**Hand-operated tool changer for small robots**

**Who needs it**
- Cell builders fit it between a small robot and its grippers. We supply it as a catalogue component.
- Their operators change tools several times a week and lose time to screws, hoses and re-teaching.

**Goals**
- One person changes the tool by hand, with no loose key and at most 100 N of hand force.
- It must not open if the handle is knocked.
- The tool centre returns within 0.05 mm after every change.
- 5,000 changes.

**Loads**
- Payload 8 kg, its centre 100 mm from the parting plane, at 2 g. The halves stay seated.
- Occasional peaks without damage: 700 N pull, 50 N m bending, 40 N m torsion.

**Size and mass**
- Adds at most 45 mm to the reach.
- Closed, nothing lies more than 45 mm from the wrist axis.
- At most 250 g for both halves.

**Must fit**
- ISO 9409-1-40-4-M6 on the robot and tool sides: 40 mm hole circle, 25 H7 centring, 6 H7 dowel.
- Fastening screws reachable from either side, since flanges and tools differ.
- Two air lines at 6 bar, with M5 fittings of 2.5 mm bore. Lines are vented before a change.
- A bought ten-pole plug module, which users may add. Each half sits on a rib 19 mm wide and 3 mm high, whose face is 28.7 mm from the wrist axis. It takes two M3 screws 25 mm apart, 12 mm to the robot side and 3.3 mm to the tool side of the parting plane.

**Environment**
- Indoors, with oil mist and some swarf.

**Volume and cost**
- 1,000 pairs a year.
- Works cost at most €120 a pair.

**Maker**
- A component maker with CNC lathes, mills, grinding, sheet-metal work and assembly. It buys in castings, mouldings, heat treatment, coatings and standard parts.

The designer's answer:

**What holds the tool on**

The flange nearly sets the body. M6 heads are 10 mm across and sit on a 40 mm circle, so they reach a radius of 25 mm. I take a round body of 50 mm.

In service, 8 kg × 9.81 × 2 × 0.1 m gives 16 N m. The module needs a flat on each body, 19.7 mm from the axis, and that flat is the nearest edge the joint can tip over. Staying seated takes 16 / 0.0197 = 0.8 kN of clamp, and the 700 N pull needs about as much. The 50 N m peak would need 2.5 kN.

I look at three locks. A threaded ring round the joint would cover the rim, where the air fittings and the module have to go. A ring of balls leaves the rim free. But with 2.5 kN shared by six 5 mm balls, the elastic contact pressure on plain aluminium seats passes 3,000 MPa, so both halves would need hardened inserts. The third is a steel bolt across the body. Its middle is milled to a half round, which turns under two hooks on a hollow spigot. It touches along lines instead of points and needs no inserts, which also suits the €120. I take the bolt.

The spigot is 20 mm long with a 16 mm bore, and the bolt crosses 11 mm behind the joint face. Open, the half round passes a 6.7 mm slot in the spigot with 0.1 to 0.2 mm to spare on each side. The slot is off centre, so an adapter offered half a turn wrong will not go in.

**Clamp force against hand force**

The half round is an eccentric, 12.4 mm across with 0.25 mm of throw. The hooks' bore is cut 0.18 mm nearer the joint than the bolt's axis (0.21 mm once anodised), so turning the bolt draws the faces together. Friction acts at the flank (6.2 mm radius) and at the journals (6.2 mm on average). With a coefficient of 0.1, 1.8 kN costs 1,800 × 0.1 × 12.4 mm = 2.2 N m before the cam's slope is added.

I set the interference at 0.055 ±0.013 mm. I estimate 1.2 to 2.4 kN of clamp from it and at most 3.7 N m to lock, all still to be tested. A clamp that never fell below 2.5 kN would reach 3.7 kN at the other end of the same tolerance. That takes 4.6 N m in friction alone, or 102 N at a 45 mm lever. So I let the joint open slightly at the 50 N m peak.

Holding ±0.013 mm calls for an adjuster or for selection. The cams are ground anyway, so I grind them in classes 0.01 mm apart and pick one for each head on a master adapter. That adds no pieces, and a larger class can take up wear later.

The clamp cannot turn the bolt back. Its lever about the bolt's axis is never more than the 0.25 mm throw: 2.4 kN × 0.25 mm = 0.6 N m, against 1.5 N m of friction on the flank alone.

**A lever that folds away**

A fixed lever lies about 28 mm above the axis. To stay within 45 mm of the axis it may reach only 35 mm sideways, and 4 N m then takes 114 N. So the lever is curved. It folds round the head at 25.3 mm inner radius and stands out only while the bolt is turned or open. At the latch it then has a 45 mm arm, and 4 N m takes 89 N.

Folded, the lever also blocks the bolt: after about 2° its edge meets the head. A spring pin near its free end drops 1.7 mm into the head. The lever's opening path runs at about 63° to that hole's axis, so a knock presses the pin against the side of the hole and does not push it out. The spring gives about 4 N at rest and 9 N when pulled.

An M5 set screw with a long dog enters from the robot face and runs in a groove round half the upper journal. It keeps the bolt in and stops it at both ends. At 4 N m the dog takes 4,000 / 5.55 = 720 N, acting 1.55 mm from its root, which bends it with about 270 MPa. The robot's flange then covers the screw.

**Bodies from bar**

Both bodies are 7075-T6, turned and milled from bar. I estimate up to 230 MPa in the hooks when locked and 300 MPa at the bending peak. The alloy yields near 500; common casting alloys yield well below 300. At 1,000 pairs a year a die would also be slow to pay back, since nearly every face is machined anyway.

Hard anodising, 25 µm thick, gives the sliding faces their wear layer. It grows 12.5 µm on each face, so the head's bore is cut to 25.035 and ends at 25.010. The spigot ends at 24.990. The bolt is tempered 42CrMo4, with hardened and ground journals and cam.

The module's ribs could be milled from the bodies, but their corners reach 30 mm from the axis and would need bar of over 60 mm. Separate 6061 plates, each held by two M3 screws, let the bodies come from bar close to 50 mm. They stop 0.2 mm short of the body's faces, so only the bodies seat.

**A crowded joint face**

Each half has four tapped holes, whose core lets an M6 screw pass from the joint side, with its head in a 10.6 mm pocket. The head's holes are M8, with a 6.8 mm core, and take an M8 from the other side. On the adapter M8 would miss the standard's M6 thread, so its holes are tapped for M6 wire thread inserts, with a 6.3 mm core. Four inserts, 6 mm long, come in the box and are wound in only where the screws come from the tool side. The latch hole breaks into one of the head's four holes, so that thread ends 11 mm from the robot face.

A 5 mm hardened pin at 20 mm radius takes torsion: 40 / 0.02 = 2,000 N, or 102 MPa in shear. At 19° it fits between the dowel hole and a screw pocket, but only 1.2 mm of metal is left toward the pocket. In the head I ease the hole there and press the pin only deeper down.

Each air line runs from an M5 port through a 3 mm drilling to an O-ring in the head's joint face. A 1.2 mm seat squeezes the 1.5 mm cord by 20 %. The seat's 6.4 mm mouth is narrower than the 7 mm ring and keeps it in when the adapter is off. NBR suits the oil mist. Port 1 is delivered plugged in both halves. No cable runs inside; a fitted module has its own outside.

**Putting it together**

Press in the index pin and snap in the O-rings. Plates, plugs and labels go on next. Choose the bolt, grease it, slide it in from the hinge side and set the stop screw with threadlocker. Build the latch and press it into the lever, put the fork over the bolt's tang and press the hinge pin through. To change the bolt later, the head has to come off the robot.

**Check against the brief**

- Added reach 45 mm: met, 39 mm.
- 45 mm from the axis when closed: met without air fittings and module, 37.5 mm at the end of the latch pin. Fittings have 45 − 24.5 = 20.5 mm of room; they and the module must be checked from their drawings.
- Mass 250 g: about 200 g by estimate, to be weighed.
- One person: to be tested with 8 kg. Once the bolt is open nothing holds a hanging tool up; a catch or a rest for it has to be settled before release.
- No loose key: met, lever and latch stay on the head.
- Hand force 100 N: 3.7 N m / 45 mm = 82 N by estimate, to be tested.
- No opening when knocked: latch and folded lever both hold; to be tested.
- Return within 0.05 mm: to be tested. The spigot has up to 0.041 mm of play at the limits of H7/g6, and the index pin's play adds (5.03 − 5.004) / 20 = 1.3 mrad of twist. That alone moves a point 40 mm off the axis by 0.05 mm, so such tools can miss. Both fits must become closer, or the buyer must limit the offset.
- 5,000 changes: to be tested. The hooks have no steel inserts.
- 8 kg at 2 g: the slackest pair holds 1.2 kN × 19.7 mm = 24 N m against 16, if the clamp estimate is right; to be tested.
- 700 N pull: leaves 500 N on the faces on the same estimate; to be tested.
- 50 N m peak: to be tested. The rim may open by about 0.15 mm, so this is no load for continuous duty.
- 40 N m torsion: the pin is strong enough, with 102 MPa against some 900 for hardened dowel pins; the webs beside its holes, 1.1 mm at the thinnest, are to be tested.
- ISO 9409-1-40-4-M6: hole circle, centring and dowel met on both sides, though the robot side needs a separate centring ring; the M6 thread on the tool side is met with the inserts fitted, as the tapped wall is 15 − 6.8 = 8.2 mm thick and they need 6 mm. Ring and inserts aren't in the parts list yet.
- Screws from either side: reachable as drawn, but missed on the head where the flange has clearance holes for M6. From the robot's side the head takes M8, and one screw must enter less than 11 mm. Either it gets M6 inserts too, or the buyer agrees to M8, which is still to be asked. In the adapter an M6 from the joint side has 6.3 − 6 = 0.3 mm to spare in the empty hole; it has to be tried whether it passes freely into tools whose holes lie a little off.
- Air: drillings are wider than the 2.5 mm fittings; tightness at 6 bar to be tested.
- Module: met, ribs 19 mm wide and 3 mm high, face at 19.7 + 9 = 28.7 mm, M3 holes as given.
- Oil mist and swarf: to be tested. The bolt has no dust seal.
- €120: not costed. Bar stock near body size, separate plates, hooks without inserts and selected bolts serve it; the adapter's thread inserts add cost.

design.py (build123d, millimetres) builds the pieces and their assembly, and ends with product, the parts list, where each made piece names the folder of its shop programs. Its other words: bodies: what moves as one, the first standing still; joins: how the copies of a body hold; joints: a tree, each at 0 in the pose drawn; after: joints that move first; holds_by: the pair that keeps a setting, or hand, or load; stops: copies that meet at the end of a range; springs: their two ends; order: each copy with the way it comes from, and how far; show: about six seconds of the product at work; comes_out: pulls right out; yearly: how many are made in a year; spec: the ratings, loads, sizes and flows of such a product; turn: leaves its place by turning; tools: tool points with their payload.

FILE: design.py
"""Manual robot tool changer, size 40: head and adapter, coupled and locked.

The adapter's hollow spigot enters the head, and a half-round bolt turns under its two hooks.
The bolt's lever folds round the head, where a spring pin holds it.

Head and adapter share one frame: the origin lies in the middle of the joint face,
Z runs from robot to tool, Y from the plates to the hinge, and angles count from X, the lever side.
"""

from math import acos, cos, degrees, radians, sin, sqrt, tan

from build123d import *


# Both halves
BODY_D = 50
BODY_R = BODY_D / 2
HEAD_H = 24
ADAPTER_H = 15
FLAT_Y = 19.7  # axis to the flat that carries the module plate
RIM_CHAMFER = 0.5
EDGE_BREAK = 0.3
DRILL_POINT = 140

# Head and adapter are drawn as cut. Hard anodising grows on all their faces but the threads, dowel holes and index holes, which are plugged
ANODISE = 0.025  # +-0.003
GROWTH = ANODISE / 2
H7_ALLOWANCE = 2 * GROWTH + 0.01  # a bore cut so much over size leaves the bath in the middle of H7

# Mounting faces, ISO 9409-1-40-4-M6: an M6 screw passes the core of each thread
PITCH_R = 20
MOUNT_COUNT = 4
MOUNT_ANGLE = 45
MOUNT_ANGLES = [MOUNT_ANGLE + 360 * k / MOUNT_COUNT for k in range(MOUNT_COUNT)]
MOUNT_THREAD = 8  # in the head
INSERT_THREAD_D = 7.3  # in the adapter, for M6 wire thread inserts, which are fitted only for screws from the tool side
INSERT_CORE_D = 6.3
SHORT_THREAD_DEPTH = 11  # the head's last thread ends before the latch hole, so that no M8 screw can reach the pin
MOUNT_SINK = 0.7  # wider than the thread
CENTRING_D = 25 + H7_ALLOWANCE  # 25 H7 when anodised
CENTRING_DEPTH = 6
CENTRING_CHAMFER = 0.9
CENTRING_ROOT_R = 0.4
DOWEL_D = 6  # H7
DOWEL_DEPTH = 8
POCKET_W = 10.6  # for the head of an ISO 4762 M6
POCKET_DEPTH = 6.8
POCKET_FLARE = 0.5
POCKET_ROOT_R = 0.3
POCKET_SINK = 0.1  # wider than the thread: only deburred, so that the M6 head keeps its seat

# Spigot and index pin
SPIGOT_PLAY = 0.02  # H7/g6 when both are anodised
SPIGOT_D = CENTRING_D - 4 * GROWTH - SPIGOT_PLAY
SPIGOT_L = 20  # leaves 4 mm of the head's bore for the robot's centring ring
SPIGOT_CHAMFER = 1
THROUGH_D = 16
THROUGH_CHAMFER = 0.7
MOUTH_CHAMFER = 0.6  # lead-in of the head's bore
INDEX_D = 5
INDEX_ANGLE = 19
INDEX_PIN_D = INDEX_D + 0.008  # m6: +-0.004
INDEX_L = 22
INDEX_TAPER = 15  # a side, at both ends
INDEX_NOSE_L = 5  # turns an adapter into line that is offered up to 4 degrees off
INDEX_TAIL_L = 0.8
INDEX_DEPTH = 12.5
INDEX_SEAT_D = INDEX_D - 0.005  # +-0.004: a light press, in the full metal beyond the screw pocket
INDEX_MOUTH_D = INDEX_D + 0.02  # props the pin, and leaves the thin web beside the pocket unstrained
INDEX_MOUTH_DEPTH = POCKET_DEPTH + 0.2
PIN_PRESS = 0.02
PIN_PLAY = 0.03
PIN_CHAMFER = 0.2

# Bolt
BOLT_Z = -11
BOLT_BORE_D = 13 + H7_ALLOWANCE  # 13 H7 when anodised
FOOT_BORE_D = 12 + H7_ALLOWANCE  # 12 H7 when anodised
BOLT_PLAY = 0.03  # H7/f6 in the anodised bores, greased
BOLT_D = BOLT_BORE_D - 2 * GROWTH - BOLT_PLAY
FOOT_D = FOOT_BORE_D - 2 * GROWTH - BOLT_PLAY
BOLT_FOOT = 19.5  # main axis to the lower end
BOLT_SHOULDER = 24.5
BOLT_TIP = 30.5
FOOT_CHAMFER = 0.5
TANG_W = 8
TANG_CORNER_D = 11
TANG_CONE_H = 1.8
TANG_TOP_D = 8.3
TANG_ROOT_R = 0.5
CENTRE_HOLE_D = 1.6
CENTRE_HOLE_DEPTH = 2
CENTRE_SINK_D = 2.8
CENTRE_SINK_ANGLE = 60

# Cam: the half round is an eccentric, which rises from its leading edge to a crest.
# The rounded edge slips under the hooks unloaded; the ground flank behind it draws them in over the last 30 degrees
CAM_D = 12.4  # ground in classes 0.01 apart: each head gets the bolt that gives the preload on a master adapter
CAM_THROW = 0.25
CAM_CREST = 45  # degrees behind the leading edge
CAM_L = 26
CAM_EDGE_R = 1
CAM_ROOT_R = 1.5
CAM_RUN_OUT = 3  # of the edges' cutter, beside the journals
CAM_LIFT = CAM_THROW * cos(radians(CAM_CREST))  # toward the robot, when locked
CAM_SHIFT = CAM_THROW * sin(radians(CAM_CREST))  # toward the ports
CAM_CENTRE = (-CAM_LIFT, -CAM_SHIFT)
BORE_STEP = CAM_L / 2 + 0.3  # main axis to the foot's bearing

# Hooks: the spigot's cross bore lies nearer the joint face than the bolt, so that the cam pulls the faces tight.
# The preload counts between anodised faces, with the play of bolt and spigot taken up. It pulls with 1.8 kN (1.2 to 2.4) for 2.7 N m (1.9 to 3.7)
CAM_PRELOAD = 0.055  # +-0.013: 0.01 from the adapter, gauged after the bath, and 0.003 from the head with its bolt
HOOK_BORE_D = 13.1 + 2 * GROWTH
HOOK_TO_CAM = (HOOK_BORE_D - CAM_D) / 2 - GROWTH + BOLT_PLAY / 2 + CAM_PRELOAD  # between their centres
HOOK_Z = BOLT_Z - CAM_LIFT + sqrt(HOOK_TO_CAM**2 - (CAM_SHIFT - SPIGOT_PLAY / 2) ** 2) - 2 * GROWTH
SLOT_W = 6.7  # the open half round passes here
SLOT_X = 3.15
SLOT_CHAMFER = 0.5

# Stop screw, ISO 4028 M5x8: its long dog runs in a groove round half the bolt, and keeps its shoulder off the journal.
# It is set with threadlocker just under the robot face, where the robot's flange keeps it from backing out
STOP_Y = 19
STOP_THREAD = 5
STOP_SINK_D = 5.5
STOP_SUNK = 0.4
STOP_L = 8
STOP_KEY = 2.5
DOG_D = 3.5  # 0 / -0.3
DOG_L = 2.5  # +0.25 / 0
DOG_TIP_R = HEAD_H + BOLT_Z - STOP_SUNK - STOP_L  # from the bolt's axis
GROOVE_W = DOG_D + 0.1
BOLT_TURN = 180

# Lever
LEVER_W = 17
LEVER_RI = 25.3
LEVER_RO = 30.3
LEVER_END_ANGLE = -51
LEVER_END_R = 1.5
LEVER_EDGE_R = 0.5
NOSE_R = (LEVER_RO - LEVER_RI) / 2  # round about the hinge: it clears the head however lever and bolt stand
FORK_W = TANG_W + 0.1
FORK_L = 9.4
HINGE_Y = LEVER_RI + NOSE_R
HINGE_D = 3  # m6, with the domed ends of DIN 7
HINGE_L = 18
HINGE_DOME = 0.45
LEVER_SWING = 90  # unfolded to turn the bolt; no stop takes the hand's force here
LEVER_OVER = round(180 + 2 * degrees(acos((BODY_R + LEVER_RO) / (2 * HINGE_Y))), 1)  # thrown right over, its back lies on the head's rim

# Latch; its places count outward from the main axis
LATCH_ANGLE = -39
LATCH_HOLE_D = 3.4
LATCH_HOLE_DEPTH = 2.5
LATCH_OVERRUN = 0.8  # the hole is oblong toward the joint face, so that the pin drops in wherever the dog stops the bolt
LATCH_STROKE = 2.2
SLEEVE_SEAT_D = 6  # H7
SLEEVE_SHANK_D = SLEEVE_SEAT_D + 0.03
SLEEVE_D = 6.8
SLEEVE_SPOT_D = 8
SLEEVE_FROM = 25.5
SLEEVE_SHOULDER = 30
SLEEVE_TO = 33.5
SLEEVE_BORE_D = 4.3
SLEEVE_FLOOR = 32.7
SLEEVE_EYE_D = 2.5
SLEEVE_CHAMFER = 0.5
TIP_D = 3
TIP_FROM = 23.3  # stays outside the plain part of the mounting hole behind it
TIP_CHAMFER = 0.3
GUIDE_D = SLEEVE_BORE_D - 0.1
GUIDE_FROM = 25.3
GUIDE_TO = 27
STEM_D = 3
STEM_TO = SLEEVE_FLOOR - LATCH_STROKE
NECK_D = SLEEVE_EYE_D - 0.1
KNOB_THREAD = 2  # drawn up against the pin's neck, with threadlocker
RELIEF_D = 1.5
RELIEF_W = 1.3
LATCH_PIN_TO = 37.5
KNOB_BASE_D = 6
KNOB_D = 10
KNOB_CONE_H = 2.6
KNOB_H = 3.5
SPRING_WIRE = 0.45
SPRING_D = 4.1
SPRING_COILS = 4
SPRING_FREE = 7.7  # 4 N at rest, 9 N pulled
SPRING_FITTED = SLEEVE_FLOOR - GUIDE_TO

# Air: two passages for 6 bar, with M5 ports
PORT_ANGLES = (195, 165)  # port 1 is plugged, port 2 open
HEAD_PORT_Z = -14
ADAPTER_PORT_Z = 7.5
PORT_THREAD = 5
PORT_THREAD_DEPTH = 5.3
PORT_DEPTH = 8.6
PORT_SINK_D = 5.5
SPOT_D = 8.8
SPOT_DEPTH = 0.5
SPOT_R = BODY_R - SPOT_DEPTH
AIR_R = 17.6
AIR_D = 3  # wider than the bore of an M5 fitting
SEAL_BORE = 4
SEAL_CORD = 1.5
SEAL_MOUTH_D = 6.4  # the undercut seat's lip is 0.3 narrower than the smallest O-ring, which snaps in behind it
SEAL_SEAT_DEPTH = 1.2  # 20 % squeeze
SEAL_WALL_ANGLE = 60
SEAL_FLOOR_D = SEAL_MOUTH_D + 2 * SEAL_SEAT_DEPTH / tan(radians(SEAL_WALL_ANGLE))
PLUG_D = 8
TALL_PLUG_H = 3.3
LOW_PLUG_H = 2.5
PLUG_L = 4
PLUG_KEY = 2.5
PLUG_SINK_D = 3.5
PLUG_CORD = 1
PLUG_GROOVE_D = 7.4
PLUG_GROOVE_DEPTH = 0.8

# Labels, in seats with 45 degree sides
LABEL_L = 20
LABEL_W = 5
LABEL_T = 0.2
LABEL_PLAY = 0.2
LABEL_DEPTH = 2.2
LABEL_R = BODY_R - LABEL_DEPTH
HEAD_LABEL = (180, -5.1)  # angle, z
ADAPTER_LABEL = (90, 7.5)

# Plates for the two halves of the electric module
PLATE_W = 31
PLATE_T = 6
LAND_W = 19
LAND_H = 3
PLATE_H = PLATE_T + LAND_H
PLATE_SETBACK = 0.2  # from joint face and mounting face, so that only the bodies seat
PLATE_CHAMFER = 0.2
PLATE_THREAD = 3
PLATE_SINK_D = 3.3
PLATE_SCREW_L = 10  # fitted with threadlocker
PLATE_HOLE_D = 3.2
PLATE_CBORE_D = 6
PLATE_CBORE_DEPTH = 3.5
PLATE_THREAD_DEPTH = 5.4
PLATE_DRILL_DEPTH = 6.6
PLATE_SCREW_X = 5.6
HEAD_SCREWS = [(PLATE_SCREW_X, -4.1), (-PLATE_SCREW_X, -19.9)]  # x, z, either side of the bolt
ADAPTER_SCREWS = [(PLATE_SCREW_X, ADAPTER_H / 2), (-PLATE_SCREW_X, ADAPTER_H / 2)]
MODULE_X = 12.5  # M3 holes for the module
ADAPTER_MODULE_Z = 3.3
HEAD_MODULE_Z = -HEAD_H / 2
NOTCH_D = 2.5
NOTCH_DEPTH = 1.5

AXIS_HEIGHT = FLAT_Y + PLATE_H
PITCH = {2: 0.4, 3: 0.5, 5: 0.8, 6: 1, 8: 1.25}
TAP_DRILL = {2: 1.6, 3: 2.5, 5: 4.2, 6: 5, 8: 6.8}
UP = (Align.CENTER, Align.CENTER, Align.MIN)
DOWN = (Align.CENTER, Align.CENTER, Align.MAX)


def polar(r, angle):
    return r * cos(radians(angle)), r * sin(radians(angle))


def radial(r, angle, z):
    """The plane that looks outward at this place; its X runs round the body."""
    return Plane((*polar(r, angle), z), x_dir=polar(1, angle + 90), z_dir=polar(1, angle))


def robot_side(x, y, z):
    """The plane that looks toward the robot at this place."""
    return Plane((x, y, z), x_dir=(1, 0, 0), z_dir=(0, 0, -1))


def underside(x, z, depth=FLAT_Y):
    """The plane that looks toward the module, so far under the main axis."""
    return Plane((x, -depth, z), x_dir=(1, 0, 0), z_dir=(0, -1, 0))


def half_section(points):
    """The section of a round feature, from (radius, z) corners."""
    with BuildSketch(Plane.XZ) as section:
        with BuildLine():
            Polyline(*points, close=True)
        make_face()
    return section.sketch


def point_length(d):
    return d / 2 / tan(radians(DRILL_POINT / 2))


def blind_hole(d, depth, sink_d=None, drill_d=None, drill_depth=None):
    """A hole below z = 0 with its countersink; a tapped or reamed one is drilled smaller and deeper."""
    mouth = [(sink_d / 2, 0), (d / 2, (d - sink_d) / 2)] if sink_d else [(d / 2, 0)]
    pilot = [(drill_d / 2, -depth), (drill_d / 2, -drill_depth)] if drill_d else []
    tip = (drill_depth or depth) + point_length(drill_d or d)
    with BuildPart() as hole:
        revolve(half_section([(0, 0), *mouth, (d / 2, -depth), *pilot, (0, -tip)]), Axis.Z)
    return hole.part


def pin_pilot(d, depth):
    """Diameter and depth of the drilling under a reamed pin hole."""
    return round(d) - 0.2, depth + 1


def pin_hole(d, depth):
    return blind_hole(d, depth, d + 2 * PIN_CHAMFER, *pin_pilot(d, depth))


def pocket_lip():
    """Where the straight wall of a screw pocket ends and its 45 degree flare begins."""
    return sqrt(BODY_R**2 - (POCKET_W / 2 + POCKET_FLARE) ** 2) - POCKET_FLARE


def screw_pocket():
    """A pocket below z = 0, open to the rim on +X."""
    half, lip, beyond = POCKET_W / 2, pocket_lip(), 3
    with BuildPart() as pocket:
        with BuildSketch():
            with BuildLine():
                Polyline((PITCH_R, -half), (lip, -half), (lip + beyond, -half - beyond), (lip + beyond, half + beyond), (lip, half), (PITCH_R, half))
                ThreePointArc((PITCH_R, half), (PITCH_R - half, 0), (PITCH_R, -half))
            make_face()
        extrude(amount=POCKET_DEPTH, dir=(0, 0, -1))
        fillet(pocket.edges().group_by(Axis.Z)[0], POCKET_ROOT_R)
    return pocket.part


def label_seat():
    with BuildPart() as seat:
        with BuildSketch():
            SlotOverall(LABEL_L + LABEL_PLAY, LABEL_W + LABEL_PLAY)
        extrude(amount=LABEL_DEPTH + 1, taper=-45)
    return seat.part


def body_half(face_z, port_z, label, screws, thread_d, core_d, tapped_through):
    """What head and adapter have in common, from the joint face to the mounting face at face_z."""
    way = 1 if face_z > 0 else -1
    with BuildPart() as body:
        with BuildSketch():
            Circle(BODY_R)
        extrude(amount=face_z)
        chamfer(body.edges().filter_by_position(Axis.Z, face_z, face_z), RIM_CHAMFER)
        # Screw pockets and mounting holes
        with Locations(Plane((0, 0, 0), x_dir=(1, 0, 0), z_dir=(0, 0, -way))):
            with PolarLocations(0, MOUNT_COUNT, MOUNT_ANGLE):
                add(screw_pocket(), mode=Mode.SUBTRACT)
        chamfer(body.edges().filter_by_position(Axis.Z, -0.01, 0.01), EDGE_BREAK)
        wall = abs(face_z) - POCKET_DEPTH
        for angle in MOUNT_ANGLES:
            with Locations(Plane((*polar(PITCH_R, angle), way * POCKET_DEPTH), z_dir=(0, 0, -way))):
                add(blind_hole(core_d, wall, thread_d + POCKET_SINK), mode=Mode.SUBTRACT)
            with Locations(Plane((*polar(PITCH_R, angle), face_z), z_dir=(0, 0, way))):
                thread = wall if angle in tapped_through else SHORT_THREAD_DEPTH
                CounterSinkHole(thread_d / 2, (thread_d + MOUNT_SINK) / 2, thread, 90)
        # Flat and tapped holes for the module plate
        split(bisect_by=underside(0, 0), keep=Keep.BOTTOM)
        with Locations(*[underside(x, z) for x, z in screws]):
            add(blind_hole(PLATE_THREAD, PLATE_THREAD_DEPTH, PLATE_SINK_D, TAP_DRILL[PLATE_THREAD], PLATE_DRILL_DEPTH), mode=Mode.SUBTRACT)
        # Air ports, each with its spot face and its drilling from the joint face
        for angle in PORT_ANGLES:
            with Locations(radial(SPOT_R, angle, port_z)):
                Cone(SPOT_D / 2, SPOT_D / 2 + 1, 1, align=UP, mode=Mode.SUBTRACT)
                add(blind_hole(PORT_THREAD, PORT_THREAD_DEPTH, PORT_SINK_D, TAP_DRILL[PORT_THREAD], PORT_DEPTH), mode=Mode.SUBTRACT)
            with Locations(Plane(polar(AIR_R, angle), x_dir=(1, 0, 0), z_dir=(0, 0, -way))):
                add(blind_hole(AIR_D, abs(port_z)), mode=Mode.SUBTRACT)
        with Locations(radial(LABEL_R, *label)):
            add(label_seat(), mode=Mode.SUBTRACT)
    return body.part


def head_bore():
    """The head's bore, from the robot face to the joint face."""
    r = CENTRING_D / 2
    return [(r + CENTRING_CHAMFER, -HEAD_H), (r, -HEAD_H + CENTRING_CHAMFER), (r, -MOUTH_CHAMFER), (r + MOUTH_CHAMFER, 0)]


def make_head():
    with BuildPart() as head:
        add(body_half(-HEAD_H, HEAD_PORT_Z, HEAD_LABEL, HEAD_SCREWS, MOUNT_THREAD, TAP_DRILL[MOUNT_THREAD], MOUNT_ANGLES[:-1]))
        revolve(half_section([(0, -HEAD_H), *head_bore(), (0, 0)]), Axis.Z, mode=Mode.SUBTRACT)
        # Cross bore for the bolt's two journals
        with Locations(radial(BODY_R, 90, BOLT_Z)):
            CounterSinkHole(BOLT_BORE_D / 2, BOLT_BORE_D / 2 + EDGE_BREAK, BODY_R + BORE_STEP, 90)
        with Locations(radial(-BORE_STEP, 90, BOLT_Z)):
            add(blind_hole(FOOT_BORE_D, BODY_R - BORE_STEP, FOOT_BORE_D + 2 * EDGE_BREAK), mode=Mode.SUBTRACT)
        # Stop screw and dowel hole in the robot face
        with Locations(robot_side(0, STOP_Y, -HEAD_H)):
            add(blind_hole(STOP_THREAD, HEAD_H + BOLT_Z, STOP_SINK_D), mode=Mode.SUBTRACT)
        with Locations(robot_side(PITCH_R, 0, -HEAD_H)):
            add(pin_hole(DOWEL_D, DOWEL_DEPTH), mode=Mode.SUBTRACT)
        # Index pin and seal seats in the joint face
        with Locations(polar(PITCH_R, INDEX_ANGLE)):
            add(pin_hole(INDEX_SEAT_D, INDEX_DEPTH), mode=Mode.SUBTRACT)
            Hole(INDEX_MOUTH_D / 2, INDEX_MOUTH_DEPTH)
        with Locations(*[polar(AIR_R, angle) for angle in PORT_ANGLES]):
            Cone(SEAL_FLOOR_D / 2, SEAL_MOUTH_D / 2, SEAL_SEAT_DEPTH, align=DOWN, mode=Mode.SUBTRACT)
        # Latch hole
        with BuildSketch(radial(BODY_R, LATCH_ANGLE, BOLT_Z + LATCH_OVERRUN / 2)):
            SlotCenterToCenter(LATCH_OVERRUN, LATCH_HOLE_D, rotation=90)
        extrude(amount=-LATCH_HOLE_DEPTH, mode=Mode.SUBTRACT)
    return head.part


def adapter_bore():
    """Centring recess and through bore, from the tool face to the spigot's end."""
    recess, bore, floor = CENTRING_D / 2, THROUGH_D / 2, ADAPTER_H - CENTRING_DEPTH
    return [(recess + CENTRING_CHAMFER, ADAPTER_H), (recess, ADAPTER_H - CENTRING_CHAMFER), (recess, floor), (bore + THROUGH_CHAMFER, floor),
            (bore, floor - THROUGH_CHAMFER), (bore, THROUGH_CHAMFER - SPIGOT_L), (bore + THROUGH_CHAMFER, -SPIGOT_L)]


def make_adapter():
    with BuildPart() as adapter:
        add(body_half(ADAPTER_H, ADAPTER_PORT_Z, ADAPTER_LABEL, ADAPTER_SCREWS, INSERT_THREAD_D, INSERT_CORE_D, MOUNT_ANGLES))
        Cylinder(SPIGOT_D / 2, SPIGOT_L, align=DOWN)
        chamfer(adapter.edges().sort_by(Axis.Z)[0], SPIGOT_CHAMFER)
        revolve(half_section([(0, ADAPTER_H), *adapter_bore(), (0, -SPIGOT_L)]), Axis.Z, mode=Mode.SUBTRACT)
        floor = ADAPTER_H - CENTRING_DEPTH
        circles = adapter.edges().filter_by(GeomType.CIRCLE).filter_by_position(Axis.Z, floor - 0.01, floor + 0.01)
        fillet(circles.sort_by(SortBy.RADIUS)[-1], CENTRING_ROOT_R)
        # The cross bore and its slot leave a hook in each wall of the spigot
        with BuildSketch(Plane.XZ):
            with Locations((0, HOOK_Z)):
                Circle(HOOK_BORE_D / 2)
            with Locations((SLOT_X, -SPIGOT_L)):
                Rectangle(SLOT_W, SPIGOT_L + BOLT_Z, align=(Align.CENTER, Align.MIN))
                Trapezoid(SLOT_W + 2 * SLOT_CHAMFER, SLOT_CHAMFER, 45, align=(Align.CENTER, Align.MIN))
        extrude(amount=BODY_R, both=True, mode=Mode.SUBTRACT)
        # Dowel hole and index hole
        with Locations((PITCH_R, 0, ADAPTER_H)):
            add(pin_hole(DOWEL_D, DOWEL_DEPTH), mode=Mode.SUBTRACT)
        x, y = polar(PITCH_R, INDEX_ANGLE)
        with Locations((x, y, ADAPTER_H), robot_side(x, y, 0)):
            add(blind_hole(INDEX_D + PIN_PLAY, ADAPTER_H, INDEX_D + PIN_PLAY + 2 * PIN_CHAMFER), mode=Mode.SUBTRACT)
        # Notches that keep the plate's holes for the module open
        with Locations(*[underside(x, ADAPTER_MODULE_Z) for x in (-MODULE_X, MODULE_X)]):
            Hole(NOTCH_D / 2, NOTCH_DEPTH)
    return adapter.part


def plate_layout(face_z, screws, module_z):
    """Length, screw holes and module holes of the plate under one half, from the plate's middle."""
    middle = face_z / 2
    return abs(face_z) - 2 * PLATE_SETBACK, [(x, z - middle) for x, z in screws], [(x, module_z - middle) for x in (-MODULE_X, MODULE_X)]


HEAD_PLATE = plate_layout(-HEAD_H, HEAD_SCREWS, HEAD_MODULE_Z)
ADAPTER_PLATE = plate_layout(ADAPTER_H, ADAPTER_SCREWS, ADAPTER_MODULE_Z)


def module_plate(length, screw_holes, module_holes):
    """A stepped plate; the face at z = 0 lies on the body's flat."""
    with BuildPart() as plate:
        Box(PLATE_W, length, PLATE_T, align=UP)
        Box(LAND_W, length, PLATE_H, align=UP)
        levels = plate.edges().group_by(Axis.Z)
        chamfer(levels[0] + levels[-1], PLATE_CHAMFER)
        with Locations(*[(x, y, PLATE_H) for x, y in screw_holes]):
            CounterBoreHole(PLATE_HOLE_D / 2, PLATE_CBORE_D / 2, PLATE_CBORE_DEPTH)
        with Locations(*[(x, y, PLATE_T) for x, y in module_holes]):
            CounterSinkHole(PLATE_THREAD / 2, PLATE_SINK_D / 2, counter_sink_angle=90)
    return plate.part


def make_head_plate():
    return module_plate(*HEAD_PLATE)


def make_adapter_plate():
    return module_plate(*ADAPTER_PLATE)


def bolt_profile():
    """The bolt as turned, from the tang's tip to the foot."""
    r, foot = BOLT_D / 2, FOOT_D / 2
    return [(TANG_TOP_D / 2, BOLT_TIP), (TANG_CORNER_D / 2, BOLT_TIP - TANG_CONE_H), (TANG_CORNER_D / 2, BOLT_SHOULDER), (r - EDGE_BREAK, BOLT_SHOULDER),
            (r, BOLT_SHOULDER - EDGE_BREAK), (r, -CAM_L / 2), (foot, -CAM_L / 2), (foot, FOOT_CHAMFER - BOLT_FOOT), (foot - FOOT_CHAMFER, -BOLT_FOOT)]


def cam_section():
    """The eccentric half round; its edges blend into both flat and flank."""
    with BuildSketch() as section:
        with Locations(Location(CAM_CENTRE, 90)):
            Circle(CAM_D / 2)
        split(bisect_by=Plane.XZ)
        fillet(section.vertices().group_by(Axis.Y)[-1], CAM_EDGE_R)
    return section.sketch


def cam_edge(side):
    """Centre of the rounded edge on +X or -X, and the degrees past a quarter turn at which it meets the flank."""
    reach, drop = CAM_D / 2 - CAM_EDGE_R, CAM_EDGE_R - CAM_SHIFT
    return (side * sqrt(reach**2 - drop**2) - CAM_LIFT, -CAM_EDGE_R), 90 - degrees(acos(drop / reach))


def cam_cutaway():
    """What is milled from the bolt's middle: the flat, its two rounded edges, and their roots at the journals."""
    (x, _), lean = cam_edge(1)
    width = 2 * (x + CAM_LIFT + CAM_EDGE_R * tan(radians(45 + lean / 2)))
    with BuildPart() as cutaway:
        with BuildSketch() as section:
            with Locations((0, -CAM_EDGE_R - CAM_RUN_OUT)):
                Rectangle(2 * BOLT_D, BOLT_D, align=(Align.CENTER, Align.MIN))
            with Locations((-CAM_LIFT, 0)):
                Trapezoid(width, BOLT_D, 90 - lean, rotation=180, align=(Align.CENTER, Align.MIN), mode=Mode.SUBTRACT)
            fillet(section.vertices().group_by(Axis.Y)[1], CAM_EDGE_R)
        extrude(amount=CAM_L / 2 + CAM_ROOT_R, both=True)
        roots = cutaway.edges().filter_by(Plane.XY).filter_by(lambda edge: Vector(edge.center().X, edge.center().Y).length < BOLT_D / 2 + CAM_EDGE_R)
        fillet(roots, CAM_ROOT_R)
    return cutaway.part


def stop_groove():
    """A round-bottomed groove over half a turn; its two ends fit the stop screw's dog."""
    with BuildPart() as groove:
        with BuildSketch(Plane.XZ):
            with Locations((DOG_TIP_R + GROOVE_W / 2, 0)):
                SlotCenterToCenter(GROOVE_W, GROOVE_W)
        revolve(axis=Axis.Z, revolution_arc=BOLT_TURN)
        with BuildSketch(Plane.XZ):
            with Locations((DOG_TIP_R + GROOVE_W / 2, 0), (-DOG_TIP_R - GROOVE_W / 2, 0)):
                SlotCenterToCenter(GROOVE_W, GROOVE_W)
            split(bisect_by=Plane.XZ, keep=Keep.BOTTOM)
        revolve(axis=Axis.X, revolution_arc=180)
    return groove.part


def tang_cutaway():
    """What is milled from round the square tang, which blends into the shoulder."""
    with BuildPart() as cutaway:
        with BuildSketch(Plane.XY.offset(BOLT_SHOULDER)):
            Circle(BOLT_D)
            Rectangle(TANG_W, TANG_W, mode=Mode.SUBTRACT)
        extrude(amount=BOLT_TIP - BOLT_SHOULDER)
        fillet(cutaway.edges().filter_by(GeomType.LINE).group_by(Axis.Z)[0], TANG_ROOT_R)
    return cutaway.part


def make_bolt():
    """Along Z, with the origin on the main axis; the flat of the half round looks toward +Y."""
    with BuildPart() as bolt:
        revolve(half_section([(0, BOLT_TIP), *bolt_profile(), (0, -BOLT_FOOT)]), Axis.Z)
        add(cam_cutaway(), mode=Mode.SUBTRACT)
        with BuildSketch():
            Circle(BOLT_D)
            add(cam_section(), mode=Mode.SUBTRACT)
        extrude(amount=CAM_L / 2, both=True, mode=Mode.SUBTRACT)
        with Locations((0, 0, STOP_Y)):
            add(stop_groove(), mode=Mode.SUBTRACT)
        # Square tang, with the hinge hole and the centre that it is turned and ground on
        add(tang_cutaway(), mode=Mode.SUBTRACT)
        with Locations(radial(TANG_W / 2, 0, HINGE_Y), radial(TANG_W / 2, 180, HINGE_Y)):
            CounterSinkHole((HINGE_D - PIN_PRESS) / 2, HINGE_D / 2 + PIN_CHAMFER, counter_sink_angle=90)
        with Locations((0, 0, BOLT_TIP)):
            CounterSinkHole(CENTRE_HOLE_D / 2, CENTRE_SINK_D / 2, CENTRE_HOLE_DEPTH, CENTRE_SINK_ANGLE)
    return bolt.part


def lever_outline():
    """A ring sector from the round nose at the hinge to the end beyond the latch."""
    with BuildSketch() as outline:
        with BuildLine():
            end = [polar(r, LEVER_END_ANGLE) for r in (LEVER_RI, LEVER_RO)]
            ThreePointArc(end[1], (LEVER_RO, 0), (0, LEVER_RO))
            ThreePointArc((0, LEVER_RO), (-NOSE_R, HINGE_Y), (0, LEVER_RI))
            ThreePointArc((0, LEVER_RI), (LEVER_RI, 0), end[0])
            Line(end[0], end[1])
        make_face()
        fillet(outline.vertices().sort_by(Axis.Y)[:2], LEVER_END_R)
    return outline.sketch


def make_lever():
    """About the main axis, with its middle plane at z = 0."""
    with BuildPart() as lever:
        extrude(lever_outline(), amount=LEVER_W / 2, both=True)
        fillet(lever.edges().filter_by(Plane.XY), LEVER_EDGE_R)
        # Fork and hinge hole
        with BuildSketch(radial(0, 90, 0)):
            SlotOverall(2 * FORK_L, FORK_W)
        extrude(amount=LEVER_RO + 1, mode=Mode.SUBTRACT)
        with Locations((0, HINGE_Y, LEVER_W / 2), robot_side(0, HINGE_Y, -LEVER_W / 2)):
            CounterSinkHole((HINGE_D + PIN_PLAY) / 2, HINGE_D / 2 + PIN_CHAMFER, counter_sink_angle=90)
        # Seat of the latch sleeve
        with Locations(radial(SLEEVE_SHOULDER, LATCH_ANGLE, 0)):
            Cylinder(SLEEVE_SPOT_D / 2, 1, align=UP, mode=Mode.SUBTRACT)
            add(blind_hole(SLEEVE_SEAT_D, LEVER_RO - LEVER_RI + 1, SLEEVE_SEAT_D + 2 * PIN_CHAMFER), mode=Mode.SUBTRACT)
    return lever.part


def sleeve_profile():
    """The sleeve's outside, from its open end at z = 0."""
    shank, collar = SLEEVE_SHANK_D / 2, SLEEVE_D / 2
    corners = [(shank - PIN_CHAMFER, SLEEVE_FROM), (shank, SLEEVE_FROM + SLEEVE_CHAMFER), (shank, SLEEVE_SHOULDER), (collar, SLEEVE_SHOULDER),
               (collar, SLEEVE_TO - SLEEVE_CHAMFER), (collar - SLEEVE_CHAMFER, SLEEVE_TO)]
    return [(r, z - SLEEVE_FROM) for r, z in corners]


def make_latch_sleeve():
    with BuildPart() as sleeve:
        revolve(half_section([(0, 0), *sleeve_profile(), (0, SLEEVE_TO - SLEEVE_FROM)]), Axis.Z)
        Cylinder(SLEEVE_BORE_D / 2, SLEEVE_FLOOR - SLEEVE_FROM, align=UP, mode=Mode.SUBTRACT)
        Hole(SLEEVE_EYE_D / 2)
    return sleeve.part


def latch_pin_profile():
    """Thread, neck, stem, guide and tip, which lies at z = 0."""
    thread = KNOB_THREAD / 2
    corners = [(thread - EDGE_BREAK, LATCH_PIN_TO), (thread, LATCH_PIN_TO - EDGE_BREAK), (thread, SLEEVE_TO), (NECK_D / 2, SLEEVE_TO),
               (NECK_D / 2, STEM_TO), (STEM_D / 2, STEM_TO), (STEM_D / 2, GUIDE_TO), (GUIDE_D / 2, GUIDE_TO), (GUIDE_D / 2, GUIDE_FROM),
               (TIP_D / 2, GUIDE_FROM), (TIP_D / 2, TIP_FROM + TIP_CHAMFER), (TIP_D / 2 - TIP_CHAMFER, TIP_FROM)]
    return [(r, z - TIP_FROM) for r, z in corners]


def make_latch_pin():
    with BuildPart() as pin:
        revolve(half_section([(0, LATCH_PIN_TO - TIP_FROM), *latch_pin_profile(), (0, 0)]), Axis.Z)
        # Thread relief under the knob
        with BuildSketch(Plane.XY.offset(SLEEVE_TO - TIP_FROM)):
            Circle(NECK_D / 2)
            Circle(RELIEF_D / 2, mode=Mode.SUBTRACT)
        extrude(amount=RELIEF_W, mode=Mode.SUBTRACT)
    return pin.part


def knob_profile():
    r = KNOB_D / 2
    return [(KNOB_BASE_D / 2, 0), (r, KNOB_CONE_H), (r, KNOB_H - EDGE_BREAK), (r - EDGE_BREAK, KNOB_H)]


def make_knob():
    with BuildPart() as knob:
        revolve(half_section([(0, 0), *knob_profile(), (0, KNOB_H)]), Axis.Z)
        Hole(KNOB_THREAD / 2)
    return knob.part


def make_latch_spring():
    with BuildPart() as spring:
        Cylinder(SPRING_D / 2, SPRING_FITTED, align=UP)
        Hole(SPRING_D / 2 - SPRING_WIRE)
    return spring.part


def make_label():
    with BuildPart() as label:
        with BuildSketch():
            SlotOverall(LABEL_L, LABEL_W)
        extrude(amount=LABEL_T)
    return label.part


# Bought parts


def hex_socket(key, z):
    with BuildSketch(Plane.XY.offset(z)) as socket:
        RegularPolygon(key / 2, 6, major_radius=False, rotation=30)
    return socket.sketch


def make_hinge_pin():
    r, half = HINGE_D / 2, HINGE_L / 2
    with BuildPart() as pin:
        with BuildSketch(Plane.XZ):
            with BuildLine():
                TangentArc((0, -half - HINGE_DOME), (r, -half), tangent=(1, 0))
                Line((r, -half), (r, half))
                TangentArc((0, half + HINGE_DOME), (r, half), tangent=(1, 0))
                Line((0, half + HINGE_DOME), (0, -half - HINGE_DOME))
            make_face()
        revolve(axis=Axis.Z)
    return pin.part


def make_index_pin():
    r, slope = INDEX_PIN_D / 2, tan(radians(INDEX_TAPER))
    with BuildPart() as pin:
        revolve(half_section([(0, 0), (r - slope * INDEX_TAIL_L, 0), (r, INDEX_TAIL_L), (r, INDEX_L - INDEX_NOSE_L),
                              (r - slope * INDEX_NOSE_L, INDEX_L), (0, INDEX_L)]), Axis.Z)
    return pin.part


def make_stop_screw():
    with BuildPart() as screw:
        Cylinder(STOP_THREAD / 2, STOP_L - DOG_L, align=DOWN)
        chamfer(screw.edges().filter_by(GeomType.CIRCLE), PITCH[STOP_THREAD] / 2)
        Cylinder(DOG_D / 2, STOP_L, align=DOWN)
        extrude(hex_socket(STOP_KEY, 0), amount=-STOP_KEY, mode=Mode.SUBTRACT)
    return screw.part


def make_plate_screw():
    head_d, key = 5.5, 2.5  # ISO 4762 M3
    with BuildPart() as screw:
        Cylinder(head_d / 2, PLATE_THREAD, align=UP)
        Cylinder(PLATE_THREAD / 2, PLATE_SCREW_L, align=DOWN)
        ends = screw.edges().sort_by(Axis.Z)
        chamfer([ends[0], ends[-1]], EDGE_BREAK)
        extrude(hex_socket(key, PLATE_THREAD), amount=-PLATE_THREAD / 2, mode=Mode.SUBTRACT)
    return screw.part


def plug(height):
    """An M5 blanking plug with a groove for its O-ring under the head."""
    with BuildPart() as part:
        Cylinder(PLUG_D / 2, height, align=UP)
        Cylinder(PLUG_GROOVE_D / 2, PLUG_GROOVE_DEPTH, align=UP, mode=Mode.SUBTRACT)
        with Locations((0, 0, PLUG_GROOVE_DEPTH)):
            Cylinder(PORT_THREAD / 2, PLUG_L + PLUG_GROOVE_DEPTH, align=DOWN)
        ends = part.edges().sort_by(Axis.Z)
        chamfer([ends[0], ends[-1]], PIN_CHAMFER)
        extrude(hex_socket(PLUG_KEY, height), amount=-PLUG_KEY, mode=Mode.SUBTRACT)
        with Locations((0, 0, height)):
            Cone(0, PLUG_SINK_D / 2, PLUG_SINK_D / 2, align=DOWN, mode=Mode.SUBTRACT)
    return part.part


def make_tall_plug():
    return plug(TALL_PLUG_H)


def make_low_plug():
    return plug(LOW_PLUG_H)


def o_ring(bore, cord):
    with BuildPart() as ring:
        Torus((bore + cord) / 2, cord / 2)
    return ring.part


def make_face_seal():
    return o_ring(SEAL_BORE, SEAL_CORD)


def make_plug_seal():
    return o_ring(PORT_THREAD, PLUG_CORD)


LYING = Location(Plane((0, 0, AXIS_HEIGHT), x_dir=(0, 1, 0), z_dir=(1, 0, 0)))


def placed(plane):
    return LYING * Location(plane)


def on_latch(r):
    return placed(radial(r, LATCH_ANGLE, BOLT_Z))


def in_port(port, z, r=SPOT_R):
    return placed(radial(r, PORT_ANGLES[port - 1], z))

if __name__ == "__main__":
    plate_screw, face_seal, plug_seal, label = make_plate_screw(), make_face_seal(), make_plug_seal(), make_label()
    assembly = Compound(children=[
        LYING * make_head(),  # Head-1
        LYING * make_adapter(),  # Adapter-1
        placed(underside(0, -HEAD_H / 2)) * make_head_plate(),  # Head plate-1
        placed(underside(0, ADAPTER_H / 2)) * make_adapter_plate(),  # Adapter plate-1
        *[placed(underside(x, z, AXIS_HEIGHT - PLATE_CBORE_DEPTH)) * plate_screw for x, z in HEAD_SCREWS + ADAPTER_SCREWS],  # Plate screw
        LYING * Location((*polar(PITCH_R, INDEX_ANGLE), -INDEX_DEPTH)) * make_index_pin(),  # Index pin-1
        *[LYING * Location((*polar(AIR_R, angle), -SEAL_SEAT_DEPTH / 2)) * face_seal for angle in PORT_ANGLES],  # Face seal
        Location((BOLT_Z, 0, AXIS_HEIGHT)) * make_bolt(),  # Bolt-1
        placed(robot_side(0, STOP_Y, STOP_SUNK - HEAD_H)) * make_stop_screw(),  # Stop screw-1
        LYING * Location((0, 0, BOLT_Z)) * make_lever(),  # Lever-1
        LYING * Location((0, HINGE_Y, BOLT_Z)) * make_hinge_pin(),  # Hinge pin-1
        on_latch(SLEEVE_FROM) * make_latch_sleeve(),  # Latch sleeve-1
        on_latch(TIP_FROM) * make_latch_pin(),  # Latch pin-1
        on_latch(GUIDE_TO) * make_latch_spring(),  # Latch spring-1
        on_latch(SLEEVE_TO) * make_knob(),  # Knob-1
        in_port(1, HEAD_PORT_Z) * make_tall_plug(),  # Tall plug-1
        in_port(1, ADAPTER_PORT_Z) * make_low_plug(),  # Low plug-1
        *[in_port(1, z, SPOT_R + PLUG_GROOVE_DEPTH / 2) * plug_seal for z in (HEAD_PORT_Z, ADAPTER_PORT_Z)],  # Plug seal
        *[placed(radial(LABEL_R, *seat)) * label for seat in (HEAD_LABEL, ADAPTER_LABEL)],  # Label
    ])

LATCH_OUT = [0, *polar(1, LATCH_ANGLE)]
PLUG_OUT = [0, *polar(1, PORT_ANGLES[0])]
TOOL_POINT = [ADAPTER_H, 0, AXIS_HEIGHT]
WITHDRAWAL = SPIGOT_L + 8
LOAD_ARM = 100

product = {
    "name": "Manual tool changer, size 40, head and adapter",
    "yearly": 1000,
    "pieces": {
        "Head": {"folder": "head", "material": "aluminium 7075-T6", "finish": "#bdbb9c anodised aluminium"},
        "Adapter": {"folder": "adapter", "material": "aluminium 7075-T6", "finish": "#aca993 anodised aluminium"},
        "Head plate": {"folder": "head_plate", "material": "aluminium 6061-T6", "finish": "#aca993 anodised aluminium"},
        "Adapter plate": {"folder": "adapter_plate", "material": "aluminium 6061-T6", "finish": "#bdbb9c anodised aluminium"},
        "Bolt": {"folder": "bolt", "material": "alloy steel 42CrMo4", "finish": "steel"},
        "Lever": {"folder": "lever", "material": "aluminium 7075-T6", "finish": "#1650a8 anodised aluminium"},
        "Latch sleeve": {"folder": "latch_sleeve", "material": "stainless steel 303", "finish": "stainless steel"},
        "Latch pin": {"folder": "latch_pin", "material": "stainless steel 420", "finish": "stainless steel",
                      "threads": [{"male": True, "d": KNOB_THREAD, "pitch": PITCH[KNOB_THREAD],
                                   "from": [0, 0, SLEEVE_TO + RELIEF_W - TIP_FROM], "to": [0, 0, LATCH_PIN_TO - TIP_FROM]}]},
        "Knob": {"folder": "knob", "material": "stainless steel 303", "finish": "stainless steel",
                 "threads": [{"male": False, "d": KNOB_THREAD, "pitch": PITCH[KNOB_THREAD], "from": [0, 0, 0], "to": [0, 0, KNOB_H]}]},
        "Latch spring": {"folder": "latch_spring", "material": "spring steel", "finish": "steel"},
        "Label": {"folder": "label", "material": "PET", "finish": "#33589f plastic"},
        "Hinge pin": {"bought": "hardened dowel pin 3m6x18, domed ends", "material": "stainless steel 420", "finish": "stainless steel", "grams": 1},
        "Index pin": {"bought": f"hardened locating pin {INDEX_D}m6x{INDEX_L}, tapered nose", "material": "bearing steel 100Cr6", "finish": "steel", "grams": 3.1},
        "Stop screw": {"bought": f"long dog point set screw ISO 4028 M{STOP_THREAD}x{STOP_L} 45H", "material": "steel", "finish": "blackened steel", "grams": 0.8,
                       "threads": [{"male": True, "d": STOP_THREAD, "pitch": PITCH[STOP_THREAD], "from": [0, 0, 0], "to": [0, 0, DOG_L - STOP_L]}]},
        "Plate screw": {"bought": f"ISO4762 M{PLATE_THREAD}x{PLATE_SCREW_L}"},
        "Tall plug": {"bought": "blanking plug M5, hexagon socket, nickel-plated", "material": "brass", "finish": "nickel", "grams": 1.8,
                      "threads": [{"male": True, "d": PORT_THREAD, "pitch": PITCH[PORT_THREAD], "from": [0, 0, 0], "to": [0, 0, -PLUG_L]}]},
        "Low plug": {"bought": "blanking plug M5, hexagon socket, low head, zinc-plated", "material": "steel", "finish": "zinc steel", "grams": 1.4,
                     "threads": [{"male": True, "d": PORT_THREAD, "pitch": PITCH[PORT_THREAD], "from": [0, 0, 0], "to": [0, 0, -PLUG_L]}]},
        "Face seal": {"bought": f"ORING {SEAL_BORE}x{SEAL_CORD}", "material": "rubber NBR"},
        "Plug seal": {"bought": f"ORING {PORT_THREAD}x{PLUG_CORD}", "material": "rubber NBR"},
    },
    "bodies": {
        "head": ["Head-1"],
        "bolt": ["Bolt-1", "Hinge pin-1"],
        "lever": ["Lever-1", "Latch sleeve-1", "Latch spring-1"],
        "latch": ["Latch pin-1", "Knob-1"],
        "adapter": ["Adapter-1", "Adapter plate-1", "Plate screw-3", "Plate screw-4", "Low plug-1", "Plug seal-2", "Label-2"],
    },
    "joins": [
        ["Index pin-1", "Head-1", "press"],
        ["Hinge pin-1", "Bolt-1", "press"],
        ["Latch sleeve-1", "Lever-1", "press"],
        ["Label-1", "Head-1", "glue"],
        ["Label-2", "Adapter-1", "glue"],
    ],
    # All four axes are worked by hand: there is no drive, supply rail or cable
    "joints": [
        {"name": "lock", "type": "hinge", "on": "head", "moves": "bolt", "at": [BOLT_Z, 0, AXIS_HEIGHT], "axis": [0, 0, 1],
         "range": [0, BOLT_TURN], "after": {"latch": LATCH_STROKE, "fold": LEVER_SWING}, "holds_by": ["Bolt-1", "Adapter-1"]},
        {"name": "fold", "type": "hinge", "on": "bolt", "moves": "lever", "at": [BOLT_Z, 0, AXIS_HEIGHT + HINGE_Y], "axis": [1, 0, 0],
         "range": [0, LEVER_OVER], "after": {"latch": LATCH_STROKE}, "holds_by": ["Latch pin-1", "Head-1"]},
        {"name": "latch", "type": "slide", "on": "lever", "moves": "latch", "at": list(on_latch(SLEEVE_SHOULDER).position), "axis": LATCH_OUT,
         "range": [0, LATCH_STROKE]},
        {"name": "change", "type": "slide", "on": "head", "moves": "adapter", "at": [0, 0, AXIS_HEIGHT], "axis": [1, 0, 0],
         "range": [0, WITHDRAWAL], "after": {"latch": LATCH_STROKE, "fold": LEVER_SWING, "lock": BOLT_TURN}, "comes_out": True},
    ],
    "stops": [
        {"joint": "lock", "at": 0, "between": ["Bolt-1", "Stop screw-1"]},
        {"joint": "lock", "at": BOLT_TURN, "between": ["Bolt-1", "Stop screw-1"]},
        {"joint": "fold", "at": LEVER_OVER, "between": ["Lever-1", "Head-1"]},
        {"joint": "latch", "at": 0, "between": ["Knob-1", "Latch sleeve-1"]},
        {"joint": "latch", "at": LATCH_STROKE, "between": ["Latch pin-1", "Latch sleeve-1"]},
        {"joint": "change", "at": 0, "between": ["Adapter-1", "Head-1"]},
    ],
    "springs": [{"copy": "Latch spring-1", "from": ["latch", list(on_latch(GUIDE_TO).position)], "to": ["lever", list(on_latch(SLEEVE_FLOOR).position)]}],
    "tools": [{"on": "Adapter-1", "at": TOOL_POINT, "payload_kg": 8}],
    "order": [
        {"group": "latch", "steps": [
            {"put": ["Latch pin-1"]},
            {"put": ["Latch spring-1"], "from": LATCH_OUT, "travel": 15},
            {"put": ["Latch sleeve-1"], "from": LATCH_OUT, "travel": 15},
            {"put": ["Knob-1"], "from": LATCH_OUT, "travel": 8},
        ]},
        {"group": "lever", "steps": [
            {"put": ["Lever-1"]},
            {"put": ["@latch"], "from": LATCH_OUT, "travel": 15},
        ]},
        {"group": "adapter", "steps": [
            {"put": ["Adapter-1"]},
            {"put": ["Adapter plate-1"], "from": [0, 0, -1], "travel": 15},
            {"put": ["Plate screw-3", "Plate screw-4"], "from": [0, 0, -1], "travel": 20},
            {"put": ["Plug seal-2"], "from": PLUG_OUT, "travel": 10},
            {"put": ["Low plug-1"], "from": PLUG_OUT, "travel": 10},
            {"put": ["Label-2"], "from": [0, 0, 1], "travel": 10},
        ]},
        {"put": ["Head-1"]},
        {"put": ["Index pin-1", "Face seal-1", "Face seal-2"], "from": [1, 0, 0], "travel": 15},
        {"put": ["Head plate-1"], "from": [0, 0, -1], "travel": 15},
        {"put": ["Plate screw-1", "Plate screw-2"], "from": [0, 0, -1], "travel": 20},
        {"put": ["Plug seal-1"], "from": PLUG_OUT, "travel": 10},
        {"put": ["Tall plug-1"], "from": PLUG_OUT, "travel": 10},
        {"put": ["Label-1"], "from": [0, -1, 0], "travel": 10},
        {"put": ["@adapter"], "from": [1, 0, 0], "travel": WITHDRAWAL},
        {"put": ["Bolt-1"], "from": [0, 0, 1], "travel": 50},
        {"put": ["Stop screw-1"], "from": [-1, 0, 0], "travel": 12},
        # The fork slides over the tang, and the latch pin is swung into its hole
        {"put": ["@lever"], "from": [0, *polar(1, (90 + LEVER_END_ANGLE) / 2)], "travel": 40,
         "turn": {"at": list((on_latch(BODY_R) * Location((-BODY_R, 0, 0))).position), "axis": [1, 0, 0], "angle": -6}},
        {"put": ["Hinge pin-1"], "from": [-1, 0, 0], "travel": 25},
    ],
    "show": [
        {"move": {"latch": LATCH_STROKE}, "seconds": 0.4},
        {"move": {"fold": LEVER_SWING}, "seconds": 0.8},
        {"move": {"lock": BOLT_TURN, "latch": 0}, "seconds": 1},
        {"move": {"change": WITHDRAWAL}, "seconds": 1},
        {"move": {"change": 0}, "seconds": 1},
        {"move": {"lock": 0, "latch": LATCH_STROKE}, "seconds": 1},
        {"move": {"fold": 0}, "seconds": 0.8},
        {"move": {"latch": 0}, "seconds": 0.3},
    ],
    "spec": {
        "grams": 200,
        "mates": [["Head-1", f"PCD {2 * PITCH_R}"], ["Adapter-1", f"PCD {2 * PITCH_R}"], ["Head-1", "M5"], ["Adapter-1", "M5"]],
        "loads": [{"on": "Adapter-1", "newtons": 700, "way": [1, 0, 0], "at": TOOL_POINT},
                  {"on": "Adapter-1", "newtons": 50_000 / LOAD_ARM, "way": [0, 0, -1], "at": [LOAD_ARM, 0, AXIS_HEIGHT]},
                  {"on": "Adapter-1", "newtons": 40_000 / LOAD_ARM, "way": [0, 0, -1], "at": [ADAPTER_H, LOAD_ARM, AXIS_HEIGHT]},
                  {"joint": "lock", "newton_metres": 4}],
        "flows": [{"of": "air", "bar": 6, "bore": 2.5,
                   "in": list(in_port(2, HEAD_PORT_Z, SPOT_R - 1).position), "out": list(in_port(2, ADAPTER_PORT_Z, SPOT_R - 1).position)}],
    },
}
